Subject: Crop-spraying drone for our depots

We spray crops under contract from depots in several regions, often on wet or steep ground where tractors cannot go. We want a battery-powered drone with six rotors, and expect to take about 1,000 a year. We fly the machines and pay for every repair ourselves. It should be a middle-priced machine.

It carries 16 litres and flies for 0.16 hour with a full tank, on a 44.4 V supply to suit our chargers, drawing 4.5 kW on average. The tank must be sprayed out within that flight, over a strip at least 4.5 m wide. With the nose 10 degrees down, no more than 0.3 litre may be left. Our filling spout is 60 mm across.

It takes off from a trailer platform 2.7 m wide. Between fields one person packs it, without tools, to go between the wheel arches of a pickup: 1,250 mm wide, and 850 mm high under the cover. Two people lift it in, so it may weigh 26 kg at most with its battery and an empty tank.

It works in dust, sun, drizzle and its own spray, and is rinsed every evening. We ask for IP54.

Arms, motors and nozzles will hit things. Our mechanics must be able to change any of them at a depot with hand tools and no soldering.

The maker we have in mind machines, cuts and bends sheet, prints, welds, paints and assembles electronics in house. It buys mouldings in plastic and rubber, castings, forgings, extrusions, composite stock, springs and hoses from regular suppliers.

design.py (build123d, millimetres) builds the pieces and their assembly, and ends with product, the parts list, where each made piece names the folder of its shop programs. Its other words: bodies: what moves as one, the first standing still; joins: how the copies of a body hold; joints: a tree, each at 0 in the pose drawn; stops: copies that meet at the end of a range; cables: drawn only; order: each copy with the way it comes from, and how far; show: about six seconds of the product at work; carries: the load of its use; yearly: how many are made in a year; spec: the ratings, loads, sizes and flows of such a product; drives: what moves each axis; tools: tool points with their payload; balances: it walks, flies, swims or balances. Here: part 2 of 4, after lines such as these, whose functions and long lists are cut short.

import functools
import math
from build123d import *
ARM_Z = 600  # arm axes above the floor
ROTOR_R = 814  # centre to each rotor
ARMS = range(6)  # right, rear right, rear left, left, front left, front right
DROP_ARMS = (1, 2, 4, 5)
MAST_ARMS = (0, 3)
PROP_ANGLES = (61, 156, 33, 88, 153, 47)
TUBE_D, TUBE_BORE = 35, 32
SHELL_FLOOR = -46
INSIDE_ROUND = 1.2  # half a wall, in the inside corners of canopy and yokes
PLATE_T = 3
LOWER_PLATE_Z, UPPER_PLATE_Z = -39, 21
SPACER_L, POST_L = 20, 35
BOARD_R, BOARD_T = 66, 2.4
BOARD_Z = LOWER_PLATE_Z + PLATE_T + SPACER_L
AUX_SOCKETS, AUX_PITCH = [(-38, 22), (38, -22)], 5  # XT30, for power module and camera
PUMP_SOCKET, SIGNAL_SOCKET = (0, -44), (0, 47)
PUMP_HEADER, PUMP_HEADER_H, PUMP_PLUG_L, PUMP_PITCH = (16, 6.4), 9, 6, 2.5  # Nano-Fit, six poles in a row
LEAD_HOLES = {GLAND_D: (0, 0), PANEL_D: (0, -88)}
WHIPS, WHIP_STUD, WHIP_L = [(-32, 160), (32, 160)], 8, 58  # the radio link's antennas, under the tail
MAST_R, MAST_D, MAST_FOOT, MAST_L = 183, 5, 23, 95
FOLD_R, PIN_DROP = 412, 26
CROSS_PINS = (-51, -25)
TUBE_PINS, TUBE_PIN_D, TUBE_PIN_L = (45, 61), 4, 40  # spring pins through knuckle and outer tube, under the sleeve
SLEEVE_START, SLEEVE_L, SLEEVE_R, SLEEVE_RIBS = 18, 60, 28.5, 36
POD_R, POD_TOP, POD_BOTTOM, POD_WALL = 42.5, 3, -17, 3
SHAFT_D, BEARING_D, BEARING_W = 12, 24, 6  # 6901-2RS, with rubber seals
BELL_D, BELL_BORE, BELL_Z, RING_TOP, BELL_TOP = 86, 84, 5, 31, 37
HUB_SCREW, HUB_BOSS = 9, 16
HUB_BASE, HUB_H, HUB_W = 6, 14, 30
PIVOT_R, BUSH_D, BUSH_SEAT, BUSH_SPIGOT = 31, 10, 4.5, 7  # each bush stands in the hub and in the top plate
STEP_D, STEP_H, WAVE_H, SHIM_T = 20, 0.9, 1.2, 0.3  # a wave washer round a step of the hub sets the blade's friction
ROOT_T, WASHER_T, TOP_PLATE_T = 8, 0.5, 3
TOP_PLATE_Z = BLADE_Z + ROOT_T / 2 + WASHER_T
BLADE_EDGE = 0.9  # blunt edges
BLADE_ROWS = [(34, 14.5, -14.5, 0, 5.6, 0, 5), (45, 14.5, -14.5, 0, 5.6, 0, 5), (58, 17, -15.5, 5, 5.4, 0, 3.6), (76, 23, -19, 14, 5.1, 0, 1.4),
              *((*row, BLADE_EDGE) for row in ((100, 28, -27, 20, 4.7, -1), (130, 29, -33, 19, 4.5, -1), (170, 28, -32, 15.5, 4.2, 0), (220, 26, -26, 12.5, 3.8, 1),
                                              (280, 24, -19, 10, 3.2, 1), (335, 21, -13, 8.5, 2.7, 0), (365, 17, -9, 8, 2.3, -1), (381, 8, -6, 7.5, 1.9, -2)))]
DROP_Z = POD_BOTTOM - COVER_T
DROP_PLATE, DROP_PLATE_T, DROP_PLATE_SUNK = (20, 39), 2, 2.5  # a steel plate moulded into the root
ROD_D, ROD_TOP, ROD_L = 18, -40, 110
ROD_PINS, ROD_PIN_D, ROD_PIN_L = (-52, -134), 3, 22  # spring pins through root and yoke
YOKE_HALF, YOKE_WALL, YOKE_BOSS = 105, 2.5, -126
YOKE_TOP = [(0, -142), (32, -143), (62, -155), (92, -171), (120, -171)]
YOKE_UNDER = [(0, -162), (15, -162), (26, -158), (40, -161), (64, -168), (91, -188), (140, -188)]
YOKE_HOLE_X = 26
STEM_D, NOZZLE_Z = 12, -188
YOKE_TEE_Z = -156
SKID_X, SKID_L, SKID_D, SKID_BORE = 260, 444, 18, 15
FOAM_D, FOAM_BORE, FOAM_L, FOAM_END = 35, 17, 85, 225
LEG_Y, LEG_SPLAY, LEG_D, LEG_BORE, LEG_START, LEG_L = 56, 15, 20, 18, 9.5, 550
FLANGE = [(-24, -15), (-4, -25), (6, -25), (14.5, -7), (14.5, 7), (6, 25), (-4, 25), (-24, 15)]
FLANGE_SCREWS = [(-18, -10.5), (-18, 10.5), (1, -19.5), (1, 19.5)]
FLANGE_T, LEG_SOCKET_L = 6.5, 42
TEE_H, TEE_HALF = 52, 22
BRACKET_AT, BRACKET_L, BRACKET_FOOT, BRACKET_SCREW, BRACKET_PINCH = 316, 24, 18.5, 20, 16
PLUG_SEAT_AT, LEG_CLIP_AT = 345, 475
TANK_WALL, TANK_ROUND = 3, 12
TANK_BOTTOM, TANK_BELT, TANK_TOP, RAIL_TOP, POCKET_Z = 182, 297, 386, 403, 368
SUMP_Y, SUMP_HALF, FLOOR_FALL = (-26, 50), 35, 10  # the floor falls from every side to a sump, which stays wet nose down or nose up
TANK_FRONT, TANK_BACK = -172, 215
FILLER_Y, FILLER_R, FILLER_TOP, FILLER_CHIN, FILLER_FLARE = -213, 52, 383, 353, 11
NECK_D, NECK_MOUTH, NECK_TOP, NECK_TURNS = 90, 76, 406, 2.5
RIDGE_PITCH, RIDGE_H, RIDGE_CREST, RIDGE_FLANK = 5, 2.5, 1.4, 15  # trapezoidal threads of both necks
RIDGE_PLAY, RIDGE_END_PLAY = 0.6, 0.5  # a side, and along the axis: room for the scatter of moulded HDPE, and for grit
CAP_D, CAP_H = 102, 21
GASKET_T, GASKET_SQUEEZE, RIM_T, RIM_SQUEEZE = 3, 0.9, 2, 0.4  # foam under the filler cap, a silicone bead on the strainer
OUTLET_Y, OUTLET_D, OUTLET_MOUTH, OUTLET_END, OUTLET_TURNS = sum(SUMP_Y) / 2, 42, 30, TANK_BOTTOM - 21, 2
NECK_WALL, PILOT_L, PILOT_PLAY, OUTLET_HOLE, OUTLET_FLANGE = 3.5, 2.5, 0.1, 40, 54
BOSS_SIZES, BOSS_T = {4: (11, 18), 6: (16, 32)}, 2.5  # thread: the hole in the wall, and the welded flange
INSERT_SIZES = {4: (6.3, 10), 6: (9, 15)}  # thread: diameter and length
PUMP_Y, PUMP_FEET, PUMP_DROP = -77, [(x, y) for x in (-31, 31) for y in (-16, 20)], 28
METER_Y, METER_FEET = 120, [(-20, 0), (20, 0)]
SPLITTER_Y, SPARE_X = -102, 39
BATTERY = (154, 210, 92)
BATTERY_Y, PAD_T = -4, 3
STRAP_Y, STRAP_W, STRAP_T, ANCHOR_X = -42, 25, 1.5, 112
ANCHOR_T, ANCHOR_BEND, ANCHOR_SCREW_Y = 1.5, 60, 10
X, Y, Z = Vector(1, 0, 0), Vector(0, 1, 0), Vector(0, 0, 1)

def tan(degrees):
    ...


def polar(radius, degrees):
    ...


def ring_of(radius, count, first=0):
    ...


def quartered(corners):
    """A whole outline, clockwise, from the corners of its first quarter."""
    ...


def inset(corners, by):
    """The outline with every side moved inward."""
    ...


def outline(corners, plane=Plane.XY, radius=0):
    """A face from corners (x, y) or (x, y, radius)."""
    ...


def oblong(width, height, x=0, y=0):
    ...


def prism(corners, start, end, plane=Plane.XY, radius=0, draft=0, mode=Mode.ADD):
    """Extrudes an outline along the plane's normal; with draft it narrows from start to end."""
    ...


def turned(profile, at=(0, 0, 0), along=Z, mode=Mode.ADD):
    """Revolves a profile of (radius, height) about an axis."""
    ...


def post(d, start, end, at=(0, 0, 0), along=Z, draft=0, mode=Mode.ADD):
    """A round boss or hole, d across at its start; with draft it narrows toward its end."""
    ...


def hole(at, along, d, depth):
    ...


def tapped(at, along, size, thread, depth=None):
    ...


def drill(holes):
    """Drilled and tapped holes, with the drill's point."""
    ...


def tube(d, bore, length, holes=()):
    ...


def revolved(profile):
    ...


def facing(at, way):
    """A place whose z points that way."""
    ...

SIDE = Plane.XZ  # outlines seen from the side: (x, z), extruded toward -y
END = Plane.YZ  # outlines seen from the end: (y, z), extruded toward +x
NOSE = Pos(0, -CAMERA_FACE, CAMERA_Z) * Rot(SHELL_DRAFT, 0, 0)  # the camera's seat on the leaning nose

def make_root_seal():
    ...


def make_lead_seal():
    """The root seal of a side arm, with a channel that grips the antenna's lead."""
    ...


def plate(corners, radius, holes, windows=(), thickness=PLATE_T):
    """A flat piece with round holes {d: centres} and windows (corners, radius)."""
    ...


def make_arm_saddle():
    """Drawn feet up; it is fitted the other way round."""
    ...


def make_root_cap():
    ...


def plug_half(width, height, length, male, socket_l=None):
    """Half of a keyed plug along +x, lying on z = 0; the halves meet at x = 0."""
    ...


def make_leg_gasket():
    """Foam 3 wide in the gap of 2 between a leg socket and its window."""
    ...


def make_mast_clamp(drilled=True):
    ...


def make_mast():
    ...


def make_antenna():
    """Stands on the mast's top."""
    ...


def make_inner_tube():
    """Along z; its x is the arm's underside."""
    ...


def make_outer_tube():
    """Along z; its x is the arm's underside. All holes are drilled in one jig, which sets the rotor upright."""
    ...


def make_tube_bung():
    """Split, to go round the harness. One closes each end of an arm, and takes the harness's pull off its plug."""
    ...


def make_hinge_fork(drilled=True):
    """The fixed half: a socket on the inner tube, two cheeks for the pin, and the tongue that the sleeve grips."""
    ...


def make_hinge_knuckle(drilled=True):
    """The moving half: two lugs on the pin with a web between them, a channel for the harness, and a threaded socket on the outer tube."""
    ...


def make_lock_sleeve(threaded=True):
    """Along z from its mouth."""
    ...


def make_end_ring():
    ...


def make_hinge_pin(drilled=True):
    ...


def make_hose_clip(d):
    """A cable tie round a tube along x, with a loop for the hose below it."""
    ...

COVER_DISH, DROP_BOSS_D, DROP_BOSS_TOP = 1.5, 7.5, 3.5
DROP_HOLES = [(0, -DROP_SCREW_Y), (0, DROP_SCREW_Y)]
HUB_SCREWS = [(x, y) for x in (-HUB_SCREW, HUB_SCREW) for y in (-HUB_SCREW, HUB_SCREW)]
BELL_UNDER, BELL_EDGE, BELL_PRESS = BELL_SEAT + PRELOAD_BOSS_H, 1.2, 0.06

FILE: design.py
SHAFT_END, SHAFT_HEAD, SHAFT_PRESS = -3, 3, 0.04
CLIP_GROOVE, CLIP_SLOT = 11.5, 1.1  # DIN 471, 12 x 1


def make_motor_shaft():
    r, head = SHAFT_D / 2, HUB_BOSS / 2 - 0.02
    return revolved([(0, SHAFT_END), (r - 0.4, SHAFT_END), (r, SHAFT_END + 0.4), (r, -CLIP_SLOT), (CLIP_GROOVE / 2, -CLIP_SLOT), (CLIP_GROOVE / 2, 0), (r, 0), (r, BELL_UNDER), (r + SHAFT_PRESS / 2, BELL_UNDER + 0.5),
                     (r + SHAFT_PRESS / 2, BELL_TOP), (head, BELL_TOP), (head, BELL_TOP + SHAFT_HEAD - 0.5), (head - 0.5, BELL_TOP + SHAFT_HEAD), (0, BELL_TOP + SHAFT_HEAD)])


def make_circlip():
    with BuildPart() as ring:
        with BuildSketch():
            with Locations((0, 0.36)):
                Circle(CLIP_GROOVE / 2 + 1.44)
            with Locations((0, -6.3)):
                Rectangle(10, 5.6)
            Circle(CLIP_GROOVE / 2 + 3.3, mode=Mode.INTERSECT)
            Circle(CLIP_GROOVE / 2, mode=Mode.SUBTRACT)
            Rectangle(3.3, 12, align=(Align.CENTER, Align.MAX), mode=Mode.SUBTRACT)
            with Locations((-3.35, -6.5), (3.35, -6.5)):
                Circle(0.85, mode=Mode.SUBTRACT)
        extrude(amount=1)
    return ring.part


# ================================================================ propeller
PIVOTS = [(PIVOT_R, 0), (-PIVOT_R, 0)]
HUB_PAD, TOP_PLATE_WAIST = 26, 14  # a key passes the waist to the hub's screws


def make_blade_hub():
    with BuildPart() as hub:
        with BuildSketch():
            SlotCenterToCenter(2 * PIVOT_R, HUB_W)
        extrude(amount=HUB_BASE)
        for x, y in PIVOTS:
            post(HUB_PAD, HUB_BASE, HUB_H - STEP_H, (x, y, 0))
            post(STEP_D, HUB_BASE, HUB_H, (x, y, 0))
            turned([(0, HUB_H - BUSH_SEAT), (BUSH_D / 2, HUB_H - BUSH_SEAT), (BUSH_D / 2, HUB_H - 0.3), (BUSH_D / 2 + 0.3, HUB_H), (0, HUB_H)], (x, y, 0), mode=Mode.SUBTRACT)
            post(5, 0, HUB_H, (x, y, 0), mode=Mode.SUBTRACT)  # M5
        post(HUB_BOSS, 0, HUB_H, mode=Mode.SUBTRACT)
        for x, y in HUB_SCREWS:
            post(3.4, 0, HUB_H, (x, y, 0), mode=Mode.SUBTRACT)
    return hub.part


def make_top_plate(hole_d=BUSH_SPIGOT):
    """Reamed for both bushes, so that the blades pull against each other."""
    with BuildPart() as top:
        with BuildSketch() as face:
            with Locations(*PIVOTS):
                Circle(HUB_PAD / 2)
            Rectangle(2 * PIVOT_R, TOP_PLATE_WAIST)
            fillet([v for v in face.vertices() if abs(abs(v.Y) - TOP_PLATE_WAIST / 2) < 0.01], 10)
            with Locations(*PIVOTS):
                Circle(hole_d / 2, mode=Mode.SUBTRACT)
        extrude(amount=TOP_PLATE_T)
    return top.part


def make_tie_bar():
    with BuildPart() as bar:
        with BuildSketch():
            SlotCenterToCenter(2 * PIVOT_R, 13)
            with Locations(*PIVOTS):
                Circle(2.75, mode=Mode.SUBTRACT)
        extrude(amount=TOP_PLATE_T)
    return bar.part


BUSH_Z, BUSH_BORE = BELL_TOP + HUB_H - BUSH_SEAT, 5.1
BUSH_SHOULDER = TOP_PLATE_Z - BUSH_Z  # the bolt draws the top plate down on it, and never on the blade
BUSH_L = BUSH_SHOULDER + TOP_PLATE_T - 0.2
SEAT_FIT, RUNNING_FIT, SPIGOT_FIT = BUSH_D / 2 + 0.015, BUSH_D / 2 - 0.05, BUSH_SPIGOT / 2 - 0.02
BUSH_OUTSIDE = [(SPIGOT_FIT - 0.3, BUSH_L), (SPIGOT_FIT, BUSH_L - 0.3), (SPIGOT_FIT, BUSH_SHOULDER), (RUNNING_FIT, BUSH_SHOULDER), (RUNNING_FIT, BUSH_SEAT), (SEAT_FIT, BUSH_SEAT - 0.3), (SEAT_FIT, 0.3)]


def make_blade_bush():
    return revolved([(BUSH_BORE / 2, BUSH_L), *BUSH_OUTSIDE, (SEAT_FIT - 0.3, 0), (BUSH_BORE / 2, 0)])


def chord(row, share, lift=0):
    """A point of a blade section: share 0 is the leading edge, 1 the trailing edge."""
    radius, lead, trail, pitch, _, height, _ = row
    y = lead + (trail - lead) * share
    return Vector(radius - PIVOT_R, y, height + (y - (lead + trail) / 2) * tan(pitch) + lift)


def blade_section(row):
    """An aerofoil, which fills out toward the root into a flat paddle with rounded edges."""
    radius, lead, trail, _, thickness, _, edge = row
    shares, fullness = (0, 0.06, 0.16, 0.32, 0.55, 0.78, 1), (0, 0.52, 0.86, 1, 0.82, 0.45, 0)
    camber = 0.5 + 0.5 * min(max(radius - BLADE_ROWS[1][0], 0) / 60, 1)  # the back takes this much of the thickness
    nose = (0.2 * (edge - BLADE_EDGE) + 0.02) / (lead - trail)
    back, face = ([chord(row, nose + s * (1 - 2 * nose), way * (edge / 2 + (thickness - edge) * part * f)) for s, f in zip(shares, fullness)] for way, part in ((1, camber), (-1, 1 - camber)))
    ends = [Edge.make_spline([back[end], chord(row, -end), face[end]]) for end in (0, -1)]
    return Face(Wire([Edge.make_spline(back, parameters=list(shares)), ends[1], Edge.make_spline(face, parameters=list(shares)), ends[0]]))


BLADE_HOLES = [hole((0, 0, ROOT_T / 2), -Z, BUSH_D, ROOT_T + 1)]


def make_anticlockwise_blade(drilled=True):
    """Along +x from its pivot; the leading edge is toward +y."""
    r, top = HUB_W / 2, ROOT_T / 2
    with BuildPart() as blade:
        loft([blade_section(row) for row in BLADE_ROWS])
        rim = [(0, top), (r - 2.4, top), (r - 0.1, top - 1.8)]  # it slopes into the shank
        turned([*rim, (r, 0), *((x, -z) for x, z in rim[::-1])])
        for way in (-1, 1):  # cored for the bush, and under the washers
            turned([(0, 0), (BUSH_D / 2 - 0.3, 0), (BUSH_D / 2 - 0.2, way * top), (0, way * top)], mode=Mode.SUBTRACT)
            turned([(7.4, way * top), (7.7, way * (top - 2.2)), (11.1, way * (top - 2.2)), (11.4, way * top)], mode=Mode.SUBTRACT)
        drill(BLADE_HOLES if drilled else [])
    return blade.part


def make_clockwise_blade(drilled=True):
    with BuildPart() as blade:
        add(make_anticlockwise_blade(drilled))
        mirror(about=Plane.XZ, mode=Mode.REPLACE)
    return blade.part


# ================================================================ spray drop
DROP_PLATE_Z = -DROP_PLATE_SUNK - DROP_PLATE_T
DROP_ROOT_HOLES = [hole((0, -13, ROD_PINS[0] - DROP_Z), Y, ROD_PIN_D, 26)]


def make_drop_plate():
    """The screws clamp it to the cover's bosses; the silicone runs round it and through its holes."""
    return plate(oblong(*DROP_PLATE), 4, {3.4: DROP_HOLES, 9: [(0, 0)], 4: [(x, y) for x in (-5.5, 5.5) for y in (-9, 9)]}, thickness=DROP_PLATE_T)


def make_drop_root(drilled=True):
    """A silicone root that yields when the drop is struck; it hangs from z = 0."""
    with BuildPart() as root:
        prism(oblong(26, 45), 0, -15, radius=5, draft=3)
        post(23.5, -15, -45, draft=1)
        post(ROD_D - 0.6, -45, ROD_TOP - DROP_Z, mode=Mode.SUBTRACT)
        for x, y in DROP_HOLES:
            post(DROP_BOSS_D, 0, -DROP_PLATE_SUNK, (x, y, 0), draft=3, mode=Mode.SUBTRACT)
            post(6.5, DROP_PLATE_Z, -15, (x, y, 0), draft=-1, mode=Mode.SUBTRACT)
            post(3.4, 0, -15, (x, y, 0), mode=Mode.SUBTRACT)
        add(Pos(0, 0, DROP_PLATE_Z) * make_drop_plate(), mode=Mode.SUBTRACT)
        drill(DROP_ROOT_HOLES if drilled else [])
    return root.part


def make_drop_rod():
    return tube(ROD_D, ROD_D - 2, ROD_L, [hole((0, -ROD_D / 2, z - ROD_TOP + ROD_L), Y, ROD_PIN_D, ROD_D) for z in ROD_PINS])


def both_ways(line):
    return [*((-x, z) for x, z in line[:0:-1]), *line[1:]]


def arch(line, lift, far):
    """All of the side view beyond a line of the yoke, with its bends eased."""
    bent = [(x, z + lift, 12 if abs(x) < 100 else 0) for x, z in both_ways(line)]
    return [*bent, (bent[-1][0], far), (bent[0][0], far)]


def yoke_body(wall):
    tip = YOKE_HALF + 10.5 if not wall else YOKE_HALF - 7.2
    plan = quartered([(46, 12.8 - wall), (tip, 10.5 - wall)])
    with BuildPart() as body:
        prism([(x, y, (1.8 if wall else 9) if abs(x) == tip else 0) for x, y in plan], NOZZLE_Z - 1, YOKE_TOP[0][1] + 1, draft=1)
        prism(arch(YOKE_TOP, -wall * 1.1, -100), -20, 20, SIDE, mode=Mode.SUBTRACT)
    return body.part


YOKE_HOLES = [hole((0, 13, YOKE_TEE_Z), -Y, 2.3, 10), hole((-12, 0, ROD_PINS[1]), X, ROD_PIN_D, 24)]


def make_yoke(drilled=True):
    """An arch along x, open below, with a socket for the rod and an eye for each nozzle."""
    floor = ROD_TOP - ROD_L
    with BuildPart() as pocket:
        add(yoke_body(YOKE_WALL))
        roof = pocket.faces().filter_by(lambda face: face.normal_at().Z > 0.5)
        fillet([edge for edge in roof.edges() if sum(edge in face.edges() for face in roof) == 1], INSIDE_ROUND)
        post(23, floor - YOKE_WALL, -130, draft=-1, mode=Mode.SUBTRACT)
        prism(oblong(5.5, 30), -130, NOZZLE_Z - 2, draft=0.5, mode=Mode.SUBTRACT)  # a cross rib, which takes the tee's screw
        for side in (-1, 1):
            post(15.5, -130, NOZZLE_Z - 2, (side * YOKE_HOLE_X, 0, 0), draft=0.5, mode=Mode.SUBTRACT)
            post(STEM_D + 5.2, -165, NOZZLE_Z - 2, (side * YOKE_HALF, 0, 0), draft=0.7, mode=Mode.SUBTRACT)
    with BuildPart() as yoke:
        add(yoke_body(0))
        post(23.4, floor + 4, YOKE_BOSS, draft=1)
        add(pocket.part, mode=Mode.SUBTRACT)
        prism(arch(YOKE_UNDER, 0, -220), -20, 20, SIDE, mode=Mode.SUBTRACT)
        post(ROD_D + 0.06, floor, YOKE_BOSS, draft=-0.5, mode=Mode.SUBTRACT)
        for side in (-1, 1):
            post(10.4, -165, -135, (side * YOKE_HOLE_X, 0, 0), draft=-1, mode=Mode.SUBTRACT)
            post(STEM_D + 0.25, NOZZLE_Z, -165, (side * YOKE_HALF, 0, 0), draft=-0.5, mode=Mode.SUBTRACT)
        drill(YOKE_HOLES if drilled else [])
    return yoke.part


VALVE_Z, NOZZLE_L, NOZZLE_NUT_T = -20, 52, 6
YOKE_EYE = YOKE_TOP[-1][1] - NOZZLE_Z
STEM_L = YOKE_EYE + NOZZLE_NUT_T + 1
NOZZLE_PINCH = (3.5, 12.5, -4.5)  # the screw that sets the fan's direction


def make_nozzle_body():
    """Hangs from its shoulder; the anti-drip valve points to +x."""
    with BuildPart() as body:
        turned([(0, STEM_L), (STEM_D / 2 - 0.4, STEM_L), (STEM_D / 2, STEM_L - 0.4), (STEM_D / 2, 0), (9, 0), (9, -4), (7, -5), (7, -34), (9, -35), (9, -39), (7.5, -39), (7.5, -NOZZLE_L), (0, -NOZZLE_L)])
        turned([(0, -10), (8, -10, 3), (11.5, -2), (11.5, 9), (13, 9), (13, 21), (8.5, 22), (8, 33, 2), (0, 33)], (0, 0, VALVE_Z), X)
        for y, z in ring_of(13, 6):
            post(3.4, 10, 20, (0, y, VALVE_Z + z), X)
        prism(oblong(9, 7, NOZZLE_PINCH[1] - 1, NOZZLE_PINCH[2]), -NOZZLE_PINCH[0], NOZZLE_PINCH[0], END, radius=2.5)
        post(3, 0, -2 * NOZZLE_PINCH[0], NOZZLE_PINCH, X, mode=Mode.SUBTRACT)
        post(6.1, STEM_L, 4, mode=Mode.SUBTRACT)  # push-in inlet
        post(3, 4, -NOZZLE_L, mode=Mode.SUBTRACT)
    return body.part


def make_nozzle_cap():
    with BuildPart() as cap:
        turned([(7.5, 0), (13.5, 0, 1), (13.5, -13, 2), (10, -16), (9, -22), (5, -22), (5, -13), (7.5, -13)])
        for side in (-1, 1):
            prism([(side * 9.5, -3), (side * 16.5, -3, 1.5), (side * 15, -24, 2), (side * 8, -24)], -2, 2, END)  # wings
        for x, y in ring_of(12.8, 4, 25):
            post(3, -2, -13, (x, y, 0))
    return cap.part


def make_nozzle_tip():
    """The 110 degree fan tip with its orifice."""
    with BuildPart() as tip:
        turned([(1.5, 0), (5, 0), (5, -8), (3, -11), (0.45, -11), (0.45, -9), (1.5, -8)])
        prism([(-1, -11.1), (1, -11.1), (0, -9.4)], -6, 6, END, mode=Mode.SUBTRACT)
    return tip.part


TEE_OFF, TEE_RISE = 7, 12


def make_yoke_tee():
    """A push-in tee with a fixing tab on the plane y = 0; its screw is at the origin."""
    with BuildPart() as tee:
        prism(oblong(9, 14, 0, 3), -3, 0, SIDE, radius=2)
        turned([(0, -19), (5, -19), (5, -17), (4, -17), (4, -16), (6, -16), (6, 16), (4, 16), (4, 17), (5, 17), (5, 19), (0, 19)], (0, TEE_OFF, TEE_RISE), X)
        turned([(0, 0), (5.9, 0), (5.9, 17), (4, 17), (4, 18), (5, 18), (5, 20), (0, 20)], (0, TEE_OFF, TEE_RISE))
        post(3.2, -1, 4, along=Y, mode=Mode.SUBTRACT)
        post(6.1, -19, 19, (0, TEE_OFF, TEE_RISE), X, mode=Mode.SUBTRACT)
        post(6.1, 0, 20, (0, TEE_OFF, TEE_RISE), mode=Mode.SUBTRACT)
    return tee.part


# ================================================================ landing gear
UNDER_HUB = Plane(Rot(0, LEG_SPLAY, 0))  # the lower plate's underside, seen from a leg
SOCKET_PINCH = (-16.5, -LEG_SOCKET_L + 7)
SOCKET_EAR = 6.6 - (8 - SOCKET_PINCH[1] - 3.5) * tan(1)  # the face under the screw's head
LEG_SOCKET_HOLES = [hole((0, 0, 4), -Z, LEG_D, LEG_SOCKET_L + 5), *(tapped(UNDER_HUB.from_local_coords((x, y, 0)), -UNDER_HUB.z_dir, 4, FLANGE_T + 1.5) for x, y in FLANGE_SCREWS),
                    hole((SOCKET_PINCH[0], -7, SOCKET_PINCH[1]), Y, 4.5, 6), tapped((SOCKET_PINCH[0], 7, SOCKET_PINCH[1]), -Y, 4, 7.5, 8.5)]


def make_leg_socket(drilled=True):
    """A slit socket along -z under a slanted flange; the two ears run up to the flange as a gusset."""
    drop = Pos(0, 0, -FLANGE_T / math.cos(math.radians(LEG_SPLAY)))
    with BuildPart() as socket:
        post(27.4, 8, -LEG_SOCKET_L, draft=1)
        prism([(-22.6, -6.6), (-8, -6.6), (-8, 6.6), (-22.6, 6.6)], 8, -LEG_SOCKET_L + 1, radius=2, draft=1)
        split(bisect_by=UNDER_HUB.offset(-1), keep=Keep.BOTTOM)
        loft([outline(FLANGE, UNDER_HUB, 4), drop * outline(inset(FLANGE, 0.3), UNDER_HUB, 3.7)], ruled=True)
        post(LEG_D - 0.5, -LEG_SOCKET_L, 8, draft=1.2, mode=Mode.SUBTRACT)
        prism(oblong(24, 3, -17), -LEG_SOCKET_L, -4, draft=0.7, mode=Mode.SUBTRACT)
        drill(LEG_SOCKET_HOLES if drilled else [])
    return socket.part


TEE_PINCH = (-16.5, TEE_H - 7)
TEE_SCREW_Y, TEE_R, TEE_EAR = 17, 12.8, 5.1
SKID_TEE_HOLES = [hole((0, -TEE_HALF, 0), Y, SKID_D, 2 * TEE_HALF + 1), hole((0, 0, TEE_H), -Z, LEG_D, TEE_H - 9), hole((TEE_PINCH[0], -6, TEE_PINCH[1]), Y, 3.4, 12), *(hole((-13.5, y, 0), X, 3.2, 5) for y in (-TEE_SCREW_Y, TEE_SCREW_Y))]


def tee_bores():
    """As cored: from the leg's mouth, and from each end of the skid's sleeve."""
    with BuildPart() as leg:
        post(LEG_D - 0.3, TEE_H, 6, draft=0.5)
    with BuildPart() as skid:
        turned([(0, -TEE_HALF), (SKID_D / 2 - 0.15, -TEE_HALF), (SKID_D / 2 - 0.4, 0), (SKID_D / 2 - 0.15, TEE_HALF), (0, TEE_HALF)], along=Y)
    return leg.part, skid.part


def make_skid_tee(drilled=True):
    with BuildPart() as tee:
        turned([(0, -TEE_HALF), (12, -TEE_HALF), (TEE_R, 1 - TEE_HALF), (TEE_R, TEE_HALF - 1), (12, TEE_HALF), (0, TEE_HALF)], along=Y)
        turned([(0, 0), (12.4, 0), (13.4, 14), (13.4, TEE_H - 14), (14, TEE_H - 13), (14, TEE_H - 0.6), (13.4, TEE_H), (0, TEE_H)])
        prism(oblong(10.4, 12, 0, TEE_PINCH[1]), -8, -21.5, END, radius=1.5, draft=1)
        prism(oblong(2, 36, 0, TEE_H - 12), -22, -8, END, draft=1, mode=Mode.SUBTRACT)
        add(tee_bores(), mode=Mode.SUBTRACT)
        drill(SKID_TEE_HOLES if drilled else [])
    return tee.part


SKID_HOLES = [hole((-SKID_D / 2, 0, SKID_L / 2 + leg + y), X, 2.3, 3) for leg in (-LEG_Y, LEG_Y) for y in (-TEE_SCREW_Y, TEE_SCREW_Y)]


def make_skid():
    return tube(SKID_D, SKID_BORE, SKID_L, SKID_HOLES)


def make_skid_foam():
    return tube(FOAM_D, FOAM_BORE, FOAM_L)


def make_skid_plug():
    return revolved([(0, 1.5), (8.2, 1.5), (8.5, 0), (SKID_BORE / 2 + 0.25, 0), (SKID_BORE / 2 + 0.25, -11), (7, -12), (5.5, -12), (5.5, -1), (0, -1)])


BRACKET_EAR, BRACKET_SOLE, BRACKET_SLIT = 6, 4, 2
BRACKET_HOLES = [hole((-BRACKET_FOOT, BRACKET_SCREW, 0), X, 6.6, 5), hole((BRACKET_PINCH, -BRACKET_EAR, 0), Y, 4.5, 5.3), tapped((BRACKET_PINCH, BRACKET_EAR, 0), -Y, 4, 6.2, 7)]


def bracket_section():
    """A collar for the leg, with a foot toward -x."""
    sole = BRACKET_SOLE - BRACKET_FOOT
    with BuildSketch() as section:
        Circle(LEG_D / 2 + 3)
        add(outline([(-BRACKET_FOOT, -3, 1), (-11, -3), (-11, 3), (sole, 3, 1), (sole, BRACKET_SCREW + 9, 1), (-BRACKET_FOOT, BRACKET_SCREW + 9, 1)]))
        add(outline(oblong(13, 2 * BRACKET_EAR, BRACKET_PINCH - 1.5), radius=1))
        Circle(LEG_D / 2, mode=Mode.SUBTRACT)
    return section.sketch


def make_leg_bracket():
    with BuildPart() as bracket:
        extrude(bracket_section(), amount=BRACKET_L / 2, dir=Z, both=True)
        Box(30, BRACKET_SLIT, BRACKET_L, align=(Align.MIN, Align.CENTER, Align.CENTER), mode=Mode.SUBTRACT)
        drill(BRACKET_HOLES)
    return bracket.part


# ================================================================ tank
def gear_side(side):
    """The frame of the right (1) or left (-1) gear: x outward, y along the skid, z up the legs."""
    return Rot(0, 0, 90 - 90 * side) * Pos(SKID_X, 0, FOAM_D / 2) * Rot(0, -LEG_SPLAY, 0)


FLANK = -BRACKET_FOOT - BOSS_T  # the tank's upper sides lie parallel to the legs, this far from them
BELT_X = SKID_X + FLANK / math.cos(math.radians(LEG_SPLAY)) - (TANK_BELT - FOAM_D / 2) * tan(LEG_SPLAY)


def faceted(faces, radius, wall):
    """A convex body under planes (point, outward normal), its edges rounded; with wall, the room inside it."""
    with BuildPart() as core:
        with Locations((0, 0, TANK_BELT)):
            Box(700, 700, 500)
        for point, normal in faces:
            split(bisect_by=Plane(origin=point, z_dir=normal).offset(-radius), keep=Keep.BOTTOM)
        offset(amount=radius - wall, kind=Kind.ARC)
    return core.part


def mirrored(faces):
    return [((-p[0], p[1], p[2]), (-n[0], n[1], n[2])) for p, n in faces]


def tank_body(wall):
    """The outside, or with wall the room inside."""
    lean, sump_corner = tan(LEG_SPLAY), (SUMP_HALF, SUMP_Y[0], TANK_BOTTOM)
    flank = [((BELT_X, 0, TANK_BELT), (1, 0, lean)), ((BELT_X, 0, TANK_BELT), (1, 0, -0.62)), (sump_corner, (0.42, 0, -1)), (sump_corner, (0.42, -0.1, -1)),
             ((BELT_X, -124, TANK_BELT), (1, -0.9, 0.55)), ((BELT_X, -124, TANK_BELT), (1, -0.9, -0.55)), ((BELT_X, 175, TANK_BELT), (1, 1, 0.35)), ((BELT_X, 175, TANK_BELT), (1, 1, -0.5))]
    ends = [((0, 0, TANK_TOP), (0, 0, 1)), ((0, 0, TANK_BOTTOM), (0, 0, -1)), ((0, TANK_FRONT, TANK_BELT), (0, -1, 0.36)), ((0, TANK_FRONT, TANK_BELT), (0, -1, -0.2)), ((0, -158, 230), (0, -1, -1)),
            ((0, TANK_BACK, TANK_BELT), (0, 1, 0.1)), ((0, TANK_BACK, TANK_BELT), (0, 1, -0.15)), ((0, 120, TANK_TOP), (0, 0.22, 1)),
            *(((0, y, TANK_BOTTOM), (0, end * tan(FLOOR_FALL), -1)) for y, end in zip(SUMP_Y, (-1, 1)))]
    rail = [((0, 0, RAIL_TOP), (0, 0, 1)), ((0, 0, 360), (0, 0, -1)), ((91, 0, TANK_TOP), (-1, 0, 0.25)), ((134, 0, TANK_TOP), (1, 0, 0.2)), ((0, -100, TANK_TOP), (0, -1, 0.5)), ((0, 104, TANK_TOP), (0, 1, 0.8))]
    half_w, half_l = BATTERY[0] / 2 + 3, BATTERY[1] / 2 + 3
    with BuildPart() as filler:
        r = FILLER_R - wall
        front, back = r * tan(45 - FILLER_FLARE / 2), r * tan(45 - FILLER_FLARE / 2) + (r - FILLER_Y - 128) * tan(FILLER_FLARE)
        prism([(-front, FILLER_Y - r, r - 0.5), (front, FILLER_Y - r, r - 0.5), (back, -128), (-back, -128)], 215, FILLER_TOP - wall)
        split(bisect_by=Plane(origin=(0, FILLER_Y - FILLER_R, FILLER_CHIN), z_dir=(0, -1, -1)).offset(-wall), keep=Keep.BOTTOM)
        fillet([e for f in filler.faces().filter_by(GeomType.PLANE) if abs(f.normal_at().Z) > 0.5 and f.center().Z > 220 for e in f.edges() if e.center().Y < -135 and e.center().Z > 220], 6.5 - wall)
    with BuildPart() as body:
        add(faceted(flank + mirrored(flank) + ends, TANK_ROUND, wall))
        with BuildPart(mode=Mode.SUBTRACT) as pocket:
            prism(oblong(2 * (half_w + wall), 2 * (half_l + wall), 0, BATTERY_Y), POCKET_Z - wall, TANK_TOP + 10, radius=9 + wall, draft=-3)
            fillet(pocket.faces().sort_by(Axis.Z)[0].edges(), 4 + wall)
        fillet([f for f in body.faces().filter_by(Plane.XY) if abs(f.center().Z - TANK_TOP + wall) < 0.01][0].inner_wires()[0].edges(), 6.5 - wall)
        add([faceted(rail, 8, wall), faceted(mirrored(rail), 8, wall), filler.part])
    return body.part


def flank_place(side, y):
    return gear_side(side) * facing((FLANK, y * side, BRACKET_AT), X)

def floor_place(y):
    """On the floor's slope before or behind the sump, with z into the tank."""
    edge = SUMP_Y[y > OUTLET_Y]
    return Pos(0, y, TANK_BOTTOM + abs(y - edge) * tan(FLOOR_FALL)) * Rot(math.copysign(FLOOR_FALL, y - edge), 0, 0)


# bosses with their inserts, z pointing out of the wall: M6 for the four brackets; M4 for two hose splitters, pump, flow meter, two strap anchors, and four spare ones under the filler
BRACKET_INSERTS = [flank_place(side, end * side * (LEG_Y + BRACKET_SCREW)) for side in (1, -1) for end in (-1, 1)]
SPLITTER_INSERTS = [flank_place(side, SPLITTER_Y) for side in (1, -1)]
PUMP_INSERTS = [floor_place(PUMP_Y) * facing((x, y, 0), -Z) for x, y in PUMP_FEET]
METER_INSERTS = [floor_place(METER_Y) * facing((x, y, 0), -Z) for x, y in METER_FEET]
ANCHOR_INSERTS = [Pos(side * ANCHOR_X, STRAP_Y + y, RAIL_TOP) for side in (1, -1) for y in (-ANCHOR_SCREW_Y, ANCHOR_SCREW_Y)]
SPARE_INSERTS = [facing((side * SPARE_X, y, z), normal) for side in (1, -1) for y, z, normal in ((TANK_FRONT + 0.2 * 56, TANK_BELT - 56, (0, -1, -0.2)), (-141, 213, (0, -1, -1)))]
INSERTS = {4: SPLITTER_INSERTS + PUMP_INSERTS + METER_INSERTS + ANCHOR_INSERTS + SPARE_INSERTS, 6: BRACKET_INSERTS}
FILLER_NECK, OUTLET_NECK = Pos(0, FILLER_Y, FILLER_TOP), Pos(0, OUTLET_Y, TANK_BOTTOM) * Rot(180, 0, 0)
TANK_HOLES = [hole(at.position, -at.z_axis.direction, d, TANK_WALL + 2) for at, d in ((FILLER_NECK, NECK_MOUTH), (OUTLET_NECK, OUTLET_HOLE), *((at, BOSS_SIZES[size][0]) for size in INSERTS for at in INSERTS[size]))]


def make_tank():
    with BuildPart() as tank:
        add(tank_body(0))
        add(tank_body(TANK_WALL), mode=Mode.SUBTRACT)
        drill(TANK_HOLES)
    return tank.part


def make_tank_boss(size):
    """Closed at its inner end; its flange melts into the wall all round, and spreads the screw's load."""
    (bore, flange), (d, length) = BOSS_SIZES[size], INSERT_SIZES[size]
    r, floor = bore / 2 - PILOT_PLAY, BOSS_T - length
    return revolved([(d / 2, BOSS_T), (flange / 2, BOSS_T, 1), (flange / 2, 0), (r, 0), (r, floor - 2.5, 2), (0, floor - 2.5), (0, floor), (d / 2, floor)])


def make_tank_insert(size):
    """The boss is moulded round its knurl and grooves, which are not drawn."""
    d, length = INSERT_SIZES[size]
    floor = BOSS_T - length
    return revolved([(size / 2, BOSS_T), (d / 2, BOSS_T), (d / 2, floor), (0, floor), (0, floor + 1.5), (size / 2, floor + 1.5)])


def helical(d, section, start, turns):
    """A right-hand helix of a section (height over the diameter d, half width), in half turns; its middle rises from start on the +x side."""
    corners = [*((d / 2 + height, -half) for height, half in section), *((d / 2 + height, half) for height, half in section[::-1])]
    half_turn = sweep(outline(corners, SIDE), Edge.make_helix(RIDGE_PITCH, RIDGE_PITCH / 2, d / 2), is_frenet=True, mode=Mode.PRIVATE)
    return [Pos(0, 0, start + k * RIDGE_PITCH / 2) * Rot(0, 0, 180 * k) * half_turn for k in range(round(2 * turns))]


def ridge_half(height):
    """Half the width of a neck's ridge at that height over the neck."""
    return RIDGE_CREST / 2 + (RIDGE_H - height) * tan(RIDGE_FLANK)


NECK_RIDGE, OUTLET_RIDGE = NECK_TOP - 2.5 - NECK_TURNS * RIDGE_PITCH, OUTLET_END + 5.5
RIDGE = [(height, ridge_half(height)) for height in (-0.3, RIDGE_H)]
NECK_L, OUTLET_L, NECK_FOOT, OUTLET_LIP = NECK_TOP - FILLER_TOP, TANK_BOTTOM - OUTLET_END, 3, 3


def pilot(bore):
    """The spigot that centres a neck in its hole while it is welded, from the weld's face to the neck's inside."""
    r = bore / 2 - PILOT_PLAY
    return [(r, 0), (r, 0.5 - PILOT_L), (r - 0.5, -PILOT_L), (bore / 2 - 2.5, -PILOT_L)]


def make_filler_neck():
    """Stands on the weld's face."""
    r, inside = NECK_D / 2, NECK_D / 2 - NECK_WALL
    with BuildPart() as neck:
        turned([(r - 0.5, NECK_L), (r, NECK_L - 0.5), (r, 0), *pilot(NECK_MOUTH), (NECK_MOUTH / 2 - 2.7, NECK_FOOT - 1), (inside - 0.2, NECK_FOOT), (inside + 0.2, NECK_L)])
        add(helical(NECK_D, RIDGE, NECK_RIDGE - FILLER_TOP, NECK_TURNS))
    return neck.part


def make_outlet_neck():
    """Stands on the weld's face; the pilot ends below the sump's floor, and the strainer's bead seals on the lip."""
    r, lip = OUTLET_D / 2, OUTLET_L - OUTLET_LIP
    with BuildPart() as neck:
        turned([(r - 0.5, OUTLET_L), (r, OUTLET_L - 0.5), (r, BOSS_T + 0.3), (OUTLET_FLANGE / 2, BOSS_T - 0.3), (OUTLET_FLANGE / 2, 0), *pilot(OUTLET_HOLE),
                (r - NECK_WALL - 0.3, lip), (OUTLET_MOUTH / 2 + 0.1, lip), (OUTLET_MOUTH / 2, OUTLET_L)])
        add(helical(OUTLET_D, RIDGE, TANK_BOTTOM - OUTLET_RIDGE - OUTLET_TURNS * RIDGE_PITCH, OUTLET_TURNS))
    return neck.part


CAP_ROOF, CAP_FLUTES = 2.8, 24
CAP_DEPTH = CAP_H - CAP_ROOF
CAP_Z, OUTLET_Z = NECK_TOP + GASKET_T - GASKET_SQUEEZE - CAP_DEPTH, OUTLET_END - RIM_T + RIM_SQUEEZE
CAP_BORE, OUTLET_BORE = (d + 2 * (RIDGE_H + RIDGE_PLAY) for d in (NECK_D, OUTLET_D))
SEAL_GRIP = 0.3  # a side: gasket and strainer spring into the thread's relief, and stay in their caps
CAP_RELIEF = 6
CAP_LEDGE = 0.3  # the relief ends this far from the floor, outside the sealing ring, so that the tool's bar clears
CAP_CHAMFER = 1.5  # along the axis: both ends of a cap's thread are chamfered to below its root, so that it runs out blunt
GROOVE = [(height, ridge_half(height) + RIDGE_END_PLAY / 2) for height in (RIDGE_PLAY - 0.5, RIDGE_H + RIDGE_PLAY)]
CAP_GROOVE, OUTLET_GROOVE = NECK_RIDGE - CAP_Z - RIDGE_PITCH, OUTLET_RIDGE - OUTLET_Z - RIDGE_PITCH
VENT_AT, VENT_D = (4, 14), 8


def cap_bore(d, mouth, floor, threaded):
    """From a cap's mouth to its floor: as cored, or as bored for a neck of that diameter, with the thread's relief."""
    r, relief, way = d / 2 + RIDGE_PLAY, d / 2 + RIDGE_PLAY + RIDGE_H + 0.1, math.copysign(1, floor - mouth)
    cored, ledge = r - 0.5, floor - way * CAP_LEDGE
    if not threaded:
        return [(r - 0.2, mouth), (cored, floor)]
    return [(relief, mouth), (r, mouth + way * CAP_CHAMFER), (r, ledge - way * (CAP_RELIEF + CAP_CHAMFER)), (relief, ledge - way * CAP_RELIEF), (relief, ledge), (cored, ledge), (cored, floor)]


def make_filler_cap(threaded=True):
    """Stands on its rim."""
    r = CAP_D / 2
    with BuildPart() as cap:
        turned([(r - 1, 0), (r - 1.2, CAP_H, 1), (r - 7, CAP_H), (r - 7.5, CAP_H - 0.8), (0, CAP_H - 0.8), (0, CAP_DEPTH), *cap_bore(NECK_D, 0, CAP_DEPTH, threaded)[::-1]])
        grip = prism(oblong(3, 6, r - 1.5), 0, CAP_H - 2.5, radius=1.2, draft=0.6, mode=Mode.PRIVATE)
        with PolarLocations(0, CAP_FLUTES):
            add(grip)
        post(VENT_D, CAP_DEPTH, CAP_H, (*VENT_AT, 0), mode=Mode.SUBTRACT)
        for groove in helical(NECK_D, GROOVE, CAP_GROOVE, 4) if threaded else []:
            add(groove, mode=Mode.SUBTRACT)
    return cap.part


def make_filler_gasket():
    return tube(CAP_BORE + 2 * SEAL_GRIP, NECK_MOUTH, GASKET_T)


def make_vent():
    """A breather valve with its dust cap and tether; it stands on the cap's top."""
    with BuildPart() as vent:
        turned([(3, -6), (VENT_D / 2 - 0.4, -6), (VENT_D / 2 + 0.35, -2.05), (VENT_D / 2, -2.05), (VENT_D / 2, 0), (9, 0), (9, 4), (6, 5), (5.5, 11, 2), (0, 12), (0, 9), (3, 9)])
        prism(oblong(24, 5, 19), 0, 1.5)
        turned([(4.5, 0), (9, 0), (9, 1.6), (4.5, 1.6)], (38, 0, 0))
    return vent.part


OUTLET_SKIRT, OUTLET_FLOOR, PORT_D = 19, -3, 16  # M16 x 1.5 bulkhead fitting
PORT_WASHER_T, PORT_SQUEEZE, PORT_NUT_T = 1.5, 0.3, 6
PORT_SHOULDER = OUTLET_FLOOR - PORT_WASHER_T + PORT_SQUEEZE
ELBOW_Z, ELBOW_L = -27, 22


def make_outlet_cap(threaded=True):
    """Its floor's upper face is z = 0."""
    r = OUTLET_BORE / 2 + 2.4
    with BuildPart() as cap:
        turned([(r, OUTLET_SKIRT), (r - 0.3, OUTLET_FLOOR, 1.5), (PORT_D / 2 + 0.15, OUTLET_FLOOR), (PORT_D / 2 + 0.2, 0), *cap_bore(OUTLET_D, OUTLET_SKIRT, 0, threaded)[::-1]])
        grip = prism(oblong(2.6, 3.5, r), OUTLET_SKIRT, -1, radius=1, draft=0.7, mode=Mode.PRIVATE)
        with PolarLocations(0, 12):
            add(grip)
        for groove in helical(OUTLET_D, GROOVE, OUTLET_GROOVE, 4) if threaded else []:
            add(groove, mode=Mode.SUBTRACT)
    return cap.part


def make_outlet_elbow():
    """In the outlet cap's frame; its mouth points to -y."""
    with BuildPart() as elbow:
        turned([(0, PORT_NUT_T + 1), (PORT_D / 2, PORT_NUT_T + 1), (PORT_D / 2, PORT_SHOULDER), (8.5, PORT_SHOULDER), (8.5, ELBOW_Z - 8.6, 5), (0, ELBOW_Z - 8.6)])
        prism(ring_of(22 / math.sqrt(3), 6), PORT_SHOULDER, PORT_SHOULDER - 5)
        post(16.6, 0, ELBOW_L, (0, 0, ELBOW_Z), -Y)
        post(8, PORT_NUT_T + 1, ELBOW_Z - 4, mode=Mode.SUBTRACT)
        turned([(0, 0), (3.9, 0), (3.9, 8), (5.05, 8), (5.05, ELBOW_L), (0, ELBOW_L)], (0, 0, ELBOW_Z), -Y, Mode.SUBTRACT)
    return elbow.part


def make_strainer():
    """A mesh thimble on a silicone rim, which seals the outlet."""
    with BuildPart() as strainer:
        turned([(13.5, 0), (OUTLET_BORE / 2 + SEAL_GRIP, 0), (OUTLET_BORE / 2 + SEAL_GRIP, 1), (19, 1), (18.5, RIM_T), (17.5, RIM_T), (17, 1), (14.5, 1), (13, 30), (0, 30), (0, 29.2), (12.2, 29.2)])
        with Locations((0, 0, 17)):
            with PolarLocations(13, 6):
                Box(6, 9, 20, mode=Mode.SUBTRACT)  # the mesh's windows
    return strainer.part


PORT_Y = -32


def make_pump():
    """Hangs from its feet; the head is toward -y."""
    axis = (0, 0, -PUMP_DROP)
    with BuildPart() as pump:
        prism(oblong(76, 50, 0, 2), 0, -3, radius=6)
        prism(oblong(30, 50, 0, 2), -3, -12)
        turned([(0, -16), (25, -16), (25, 53), (22, 56), (0, 56)], axis, Y)
        prism([(-24, -4, 5), (24, -4, 5), (22, -46, 8), (-22, -46, 8)], 15, 46, SIDE)  # head
        prism(oblong(37, 27, 0, -44), 40, 68, SIDE, radius=5)  # pressure switch
        for x, z, face in ((-17, -10, 46), (17, -10, 46), (0, -9, 46), (-17, -24, 46), (17, -24, 46), (0, -46, 68)):
            post(5, face, face + 1.8, (x, 0, z), -Y, draft=15)
        for side in (-1, 1):
            post(14, side * 20, side * 58, (0, PORT_Y, -PUMP_DROP), X)
            turned([(0, -7.5), (7.5, -7.5, 4), (7.5, 20), (0, 20)], (side * 58, PORT_Y, -PUMP_DROP), Y)  # elbows
        turned([(0, -36), (4.05, -36), (4.05, -30), (12, -30), (12, -18), (4.05, -18), (4.05, 6), (20.5, 6), (20.5, 40), (4.05, 40), (4.05, 48), (0, 48)], axis, Y, Mode.SUBTRACT)
        for x, y in PUMP_FEET:
            post(4.5, 0, -3, (x, y, 0), mode=Mode.SUBTRACT)
    return pump.part


def make_pump_rotor():
    """Shaft, magnet drum and the eccentric that works the diaphragm, along z."""
    with BuildPart() as rotor:
        turned([(0, -35.9), (4, -35.9), (4, 6.5), (20, 6.5), (20, 39.5), (4, 39.5), (4, 47.9), (0, 47.9)])
        post(19, -28, -20, (1.5, 0, 0))
    return rotor.part


def make_port_nut():
    with BuildPart() as nut:
        with BuildSketch():
            RegularPolygon(9, 6, major_radius=False)
            Circle(7, mode=Mode.SUBTRACT)
        extrude(amount=12)
    return nut.part


METER_DROP = 15


def make_flow_meter():
    """Hangs from its feet: the inlet is toward +y, and the outlet ends in a tee."""
    with BuildPart() as meter:
        prism(oblong(52, 14), 0, -3, radius=5)
        post(28, -3, -28)
        post(14, -30, 30, (0, 0, -METER_DROP), Y)
        post(14.5, -22, 22, (0, -30, -METER_DROP), X)
        post(8.1, -30, 30, (0, 0, -METER_DROP), Y, mode=Mode.SUBTRACT)
        post(8.1, -22, 22, (0, -30, -METER_DROP), X, mode=Mode.SUBTRACT)
        for x, y in METER_FEET:
            post(4.5, 0, -3, (x, y, 0), mode=Mode.SUBTRACT)
    return meter.part


SPLITTER_OFF, SPLITTER_SPAN = 7, 6.5


def make_splitter():
    """A push-in Y from 8 mm hose to two of 6 mm. Its tab lies on x = 0 with the screw at the origin; the inlet is below."""
    with BuildPart() as splitter:
        prism(oblong(11, 20, 0, -4.5), 0, 3, END, radius=3)
        for y in (-SPLITTER_SPAN, SPLITTER_SPAN):
            turned([(0, -28), (6.8, -28, 3), (6.8, -11), (5, -11), (5, -10), (6, -10), (6, -8), (0, -8)], (SPLITTER_OFF, y, 0))
        turned([(0, -22), (6.7, -22), (6.7, -41), (5, -41), (5, -42), (6, -42), (6, -44), (0, -44)], (SPLITTER_OFF, 0, 0))
        for y in (-SPLITTER_SPAN, SPLITTER_SPAN):
            post(6.1, -8, -26, (SPLITTER_OFF, y, 0), mode=Mode.SUBTRACT)
        post(8.1, -24, -44, (SPLITTER_OFF, 0, 0), mode=Mode.SUBTRACT)
        post(5, -SPLITTER_SPAN, SPLITTER_SPAN, (SPLITTER_OFF, 0, -24.5), Y, mode=Mode.SUBTRACT)
        post(4.5, -1, 4, along=X, mode=Mode.SUBTRACT)
    return splitter.part


# ================================================================ battery
def make_battery_pad():
    return plate(oblong(BATTERY[0] - 8, BATTERY[1] - 8), 8, {}, [(oblong(BATTERY[0] - 58, BATTERY[1] - 58), 8)], PAD_T)


def make_battery():
    width, length, height = BATTERY
    with BuildPart() as pack:
        prism(oblong(width - 4, length - 4), 0, height - 2, radius=6)
        chamfer(pack.faces().sort_by(Axis.Z)[0].edges(), 2)
        for end in (-1, 1):  # ribbed end plates with corner bumpers
            y = end * (length / 2 - 2)
            with Locations(*((x, y, height / 2) for x in (-60, -36, 0, 36, 60))):
                Box(2, 3, height - 12)
            with Locations(*((0, y, z) for z in (20, 44, 68, height - 6))):
                Box(width - 20, 3, 2)
            for x in (-18, 18):
                turned([(16, -1.4), (18, -1.4), (18, 1.4), (16, 1.4)], (x, y, 52), Y)
            for side in (-1, 1):
                prism(oblong(26, 24, side * (width / 2 - 13), end * (length / 2 - 12)), height - 19, height, radius=5)
        for side in (-1, 1):
            prism(oblong(14, length - 40, side * (width / 2 - 7)), height - 6, height)
    return pack.part


ANCHOR_W, ANCHOR_FOOT, ANCHOR_EAR, ANCHOR_SLOT = STRAP_W + 9, 7, 14, (5, 9.5)  # the slot, along the ear from the bend's end
ANCHOR_RADIUS = ANCHOR_T
EAR = Pos(-ANCHOR_FOOT, 0, ANCHOR_RADIUS + ANCHOR_T) * Rot(0, ANCHOR_BEND, 0) * Pos(0, 0, -ANCHOR_RADIUS - ANCHOR_T)  # its underside runs along -x


def make_strap_anchor():
    """A foot for two screws, and a slotted ear that rises toward -x."""
    with BuildPart() as anchor:
        prism([(-ANCHOR_FOOT, -ANCHOR_W / 2), (ANCHOR_FOOT, -ANCHOR_W / 2, 3), (ANCHOR_FOOT, ANCHOR_W / 2, 3), (-ANCHOR_FOOT, ANCHOR_W / 2)], 0, ANCHOR_T)
        revolve(outline(oblong(ANCHOR_W, ANCHOR_T, 0, ANCHOR_T / 2), END.offset(-ANCHOR_FOOT)), Axis((-ANCHOR_FOOT, 0, ANCHOR_RADIUS + ANCHOR_T), Y), ANCHOR_BEND)
        prism([(0, -ANCHOR_W / 2), (0, ANCHOR_W / 2), (-ANCHOR_EAR, ANCHOR_W / 2, 3), (-ANCHOR_EAR, -ANCHOR_W / 2, 3)], 0, ANCHOR_T, Plane(EAR))
        prism(oblong(ANCHOR_SLOT[1] - ANCHOR_SLOT[0], STRAP_W + 2, -sum(ANCHOR_SLOT) / 2), -1, 3, Plane(EAR), radius=1, mode=Mode.SUBTRACT)
        for y in (-ANCHOR_SCREW_Y, ANCHOR_SCREW_Y):
            post(4.5, -1, 3, (0, y, 0), mode=Mode.SUBTRACT)
    return anchor.part


BATTERY_Z = POCKET_Z + PAD_T
ANCHOR_AT = Pos(ANCHOR_X, STRAP_Y, RAIL_TOP + BOSS_T)


def make_strap():
    """Webbing over the pack; each end is looped round the bar of an anchor."""
    def on_ear(along, up):
        p = (ANCHOR_AT * EAR * Pos(-along, 0, up)).position
        return p.X, p.Z

    def loop(grow):
        return [on_ear(ANCHOR_SLOT[1] - grow, -grow), on_ear(ANCHOR_SLOT[1] - grow, ANCHOR_T + grow), on_ear(ANCHOR_EAR + 3 + grow, ANCHOR_T + grow), on_ear(ANCHOR_EAR + 3 + grow, -grow)]

    top, edge = BATTERY_Z + BATTERY[2], BATTERY[0] / 2
    half = [(edge, top), on_ear(ANCHOR_EAR + 4, 0), on_ear(ANCHOR_EAR + 4, ANCHOR_T + 0.3), (edge + 1.2, top + STRAP_T)]
    with BuildPart() as strap:
        prism([(0, top), *half, (0, top + STRAP_T)], -STRAP_W / 2, STRAP_W / 2, SIDE)
        prism(loop(STRAP_T), -STRAP_W / 2, STRAP_W / 2, SIDE)
        prism(loop(0), -STRAP_W, STRAP_W, SIDE, mode=Mode.SUBTRACT)
        mirror(about=Plane.YZ)
    return strap.part


MAIN_T, MAIN_W = 18, 36


def make_main_socket():
    """The frame's half of the battery plug, along z, with a tapped hole in its back at the origin."""
    with BuildPart() as socket:
        prism(oblong(MAIN_T, MAIN_W, -MAIN_T / 2), -14, 22, radius=5)
        prism(oblong(MAIN_T - 3, MAIN_W - 3, -MAIN_T / 2), 10, 22, radius=4, mode=Mode.SUBTRACT)
        post(6, 0, 14, along=-X, mode=Mode.SUBTRACT)
    return socket.part


def make_main_plug():
    with BuildPart() as plug:
        prism(oblong(MAIN_T - 3.2, MAIN_W - 3.2, -MAIN_T / 2), 10, 22, radius=4)
        prism(oblong(MAIN_T, MAIN_W, -MAIN_T / 2), 22, 48, radius=5)
        prism(oblong(MAIN_T - 1, MAIN_W - 4, -MAIN_T / 2), 48, 58, radius=6, draft=4)
    return plug.part


# ================================================================ standard parts
def socket_in_head(across, top, depth):
    with BuildSketch(Plane.XY.offset(top)) as key:
        RegularPolygon(across / 2, 6, major_radius=False)
    extrude(key.sketch, amount=-depth, mode=Mode.SUBTRACT)


def shank(d, length):
    return [(0, -length), (0.38 * d, -length), (d / 2, 0.12 * d - length), (d / 2, 0)]


def cap_screw(d, length):
    """ISO 4762."""
    head, key = {3: (5.5, 2.5), 4: (7, 3), 5: (8.5, 4)}[d]
    with BuildPart() as screw:
        turned([*shank(d, length), (head / 2, 0), (head / 2, 0.9 * d), (0.45 * head, d), (0, d)])
        socket_in_head(key, d, 0.55 * d)
    return screw.part


def button_screw(d, length):
    """ISO 7380."""
    head, key = {3: (5.7, 2), 4: (7.6, 2.5), 6: (10.5, 4)}[d]
    with BuildPart() as screw:
        turned([*shank(d, length), (head / 2, 0), (head / 2, 0.08 * d), (0.45 * head, 0.22 * d), (0.22 * head, 0.55 * d), (0, 0.55 * d)])
        socket_in_head(key, 0.55 * d, 0.35 * d)
    return screw.part


def tapping_screw(d, length):
    head, high = {2.2: (4.2, 1.8), 2.9: (5.5, 2.4)}[d]
    with BuildPart() as screw:
        turned([(0, -length), (0.1 * d, -length), (d / 2, 0.8 * d - length), (d / 2, 0), (head / 2, 0), (head / 2, 0.58 * high), (head / 3, high), (0, high)])
        for size in ((d, d / 4), (d / 4, d)):
            prism(oblong(*size), high / 2, high, mode=Mode.SUBTRACT)
    return screw.part


def spring_pin(d, length):
    """ISO 8752, about its middle."""
    r, wall, end = d / 2, d / 5, length / 2
    with BuildPart() as pin:
        turned([(r - wall, -end), (r - wall / 3, -end), (r, wall - end), (r, end - wall), (r - wall / 3, end), (r - wall, end)])
        Box(d, 0.12 * d, length, align=(Align.MIN, Align.CENTER, Align.CENTER), mode=Mode.SUBTRACT)
    return pin.part


def wave_washer(d, bore, thickness, height):
    """Three waves, at their fitted height."""
    rise = (height - thickness) / 2
    rims = [Edge.make_spline([(*polar(size / 2, a), rise + rise * math.cos(math.radians(3 * a))) for a in range(0, 360, 10)], periodic=True) for size in (bore, d)]
    with BuildPart() as washer:
        extrude(Face.make_surface_from_curves(*rims), amount=thickness, dir=Z)
    return washer.part


def hexagon(across, bore, length, collar=0):
    """A standoff, or with a collar a nylon-insert nut."""
    with BuildPart() as nut:
        with BuildSketch():
            RegularPolygon(across / 2, 6, major_radius=False)
        extrude(amount=length - collar)
        if collar:
            post(0.95 * across, length - collar, length, draft=14)
        post(bore, 0, length, mode=Mode.SUBTRACT)
    return nut.part


# ================================================================ places
HUB = Pos(0, 0, ARM_Z)
ARM = [HUB * Rot(0, 0, 60 * k) for k in ARMS]
FOLD = [at * Pos(FOLD_R, 0, 0) for at in ARM]
POD = [at * Pos(ROTOR_R, 0, 0) for at in ARM]
PROP = [Pos(at.position) * Rot(0, 0, angle) for at, angle in zip(POD, PROP_ANGLES)]
PIVOT = [at * Rot(0, 0, turn) * Pos(PIVOT_R, 0, 0) for at in PROP for turn in (0, 180)]
DROP = [POD[k] for k in DROP_ARMS]
YOKE = [at * Rot(0, 0, 90) for at in DROP]  # x across the arm, y toward the hub
NOZZLE = [at * Rot(0, 0, turn) * Pos(YOKE_HALF, 0, NOZZLE_Z) for at in YOKE for turn in (0, 180)]
YOKE_FACE = 12.8 - (YOKE_TEE_Z - NOZZLE_Z + 1) * tan(1)
YOKE_TEE = [at * Pos(0, YOKE_FACE, YOKE_TEE_Z) * Rot(1, 0, 0) for at in YOKE]
MAST = [ARM[k] * Pos(MAST_R, 0, 0) * Rot(0, 0, 60 * k) for k in MAST_ARMS]
GEAR = [gear_side(1), gear_side(-1)]
LEG = [at * Pos(0, y, 0) for at in GEAR for y in (-LEG_Y, LEG_Y)]
ALONG, OVER = Rot(0, 90, 0), Rot(180, 0, 0)  # z turned to +x; z turned down
TO_Y, FROM_Y = Rot(-90, 0, 0), Rot(90, 0, 0)  # z turned to +y; to -y
SLEEVE = [at * Pos(SLEEVE_START, 0, 0) * ALONG for at in FOLD]
BRACKET = [at * Pos(0, 0, BRACKET_AT) * Rot(180 * (n % 2 == 0), 0, 0) for n, at in enumerate(LEG)]
PLUG_SEAT = LEG[3] * Pos(0, 0, PLUG_SEAT_AT) * Rot(0, 0, 90) * OVER
MAIN_PLUG = PLUG_SEAT * Pos(-BRACKET_FOOT, BRACKET_SCREW, 0) * OVER
CLAMPS = [*BRACKET, PLUG_SEAT]
FRONT_LEGS = (0, 3)
LEG_CLIP = [Plane(origin=(LEG[n] * Pos(0, 0, LEG_CLIP_AT)).position, x_dir=LEG[n].z_axis.direction, z_dir=Y).location for n in FRONT_LEGS]
SPLITTER = [at * Pos(FLANK + BOSS_T, side * SPLITTER_Y, BRACKET_AT) for at, side in zip(GEAR, (1, -1))]
PINS = [at * Pos(x, 0, z) for at in FOLD for x, z in (*((x, 0) for x in CROSS_PINS), (0, -PIN_DROP))]
UPPER_TOP, BOARD_TOP = UPPER_PLATE_Z + PLATE_T, BOARD_Z + BOARD_T
DECK_Z = BOARD_TOP + POST_L + PLATE_T
POWER_MODULE, RECEIVER, BUS_HUB = (HUB * Rot(0, 0, angle) * Pos(94, 0, UPPER_TOP) for angle in (150, 330, 90))
AUX = [HUB * Pos(x, y, BOARD_TOP + 9) * Rot(0, -90, 0) * Pos(0, 0, -2.75) for x, y in AUX_SOCKETS]
SIGNAL, PUMP_PLUG = (HUB * Pos(*at, BOARD_TOP + high) * Rot(0, 0, 90) * Rot(0, -90, 0) * Pos(0, 0, -deep / 2) for at, high, deep in ((SIGNAL_SOCKET, 7, 6), (PUMP_SOCKET, PUMP_HEADER_H, PUMP_HEADER[1])))
CAMERA = HUB * NOSE
PUMP = floor_place(PUMP_Y) * Pos(0, 0, -BOSS_T)
METER = floor_place(METER_Y) * Pos(0, 0, -BOSS_T) * Rot(0, 0, 180)
CAP, OUTLET = Pos(0, FILLER_Y, CAP_Z), Pos(0, OUTLET_Y, OUTLET_Z)
ELBOW = OUTLET * Rot(0, 0, -90)
GLAND, PANEL = (HUB * Pos(x, y, SHELL_FLOOR) for x, y in LEAD_HOLES.values())
WHIP = [HUB * Pos(x, y, SHELL_FLOOR) for x, y in WHIPS]
CONTROLLER = [at * Pos(0, 0, POD_BOTTOM - COVER_DISH) for at in POD]

if __name__ == "__main__":
    m3x8, m3x10, m3x12, m3x16, m4x12 = cap_screw(3, 8), cap_screw(3, 10), cap_screw(3, 12), cap_screw(3, 16), cap_screw(4, 12)
    button_m3x6, button_m3x8, button_m4x8, button_m4x10 = button_screw(3, 6), button_screw(3, 8), button_screw(4, 8), button_screw(4, 10)
    m4x30, m5x30, m3x35, button_m3x10, button_m4x6, button_m6x16 = cap_screw(4, 30), cap_screw(5, 30), button_screw(3, 35), button_screw(3, 10), button_screw(4, 6), button_screw(6, 16)
    tapping, small_tapping, tube_pin, rod_pin = tapping_screw(2.9, 9.5), tapping_screw(2.2, 6.5), spring_pin(TUBE_PIN_D, TUBE_PIN_L), spring_pin(ROD_PIN_D, ROD_PIN_L)
    nut, standoff, spacer = hexagon(5.5, 3, 4, 1.6), hexagon(5.5, 3, POST_L), tube(6, 3.2, SPACER_L)
    saddle, root_cap, seal, lead_seal, leg_gasket, bung = make_arm_saddle(), make_root_cap(), make_root_seal(), make_lead_seal(), make_leg_gasket(), make_tube_bung()
    pod_socket, pod_plug, aux_socket, aux_plug = plug_half(21, 11, 14, False), plug_half(21, 11, 14, True), plug_half(10.5, 5.5, 9, False), plug_half(10.5, 5.5, 7, True)
    lamp, mast_clamp, mast, antenna = revolved([(0, 0), (8, 0), (8, 3.5), (0, 4.5)]), make_mast_clamp(), make_mast(), make_antenna()
    inner_tube, outer_tube, fork, knuckle = make_inner_tube(), make_outer_tube(), make_hinge_fork(), make_hinge_knuckle()
    sleeve, end_ring, pin, clip, leg_clip = make_lock_sleeve(), make_end_ring(), make_hinge_pin(), make_hose_clip(TUBE_D), make_hose_clip(LEG_D)
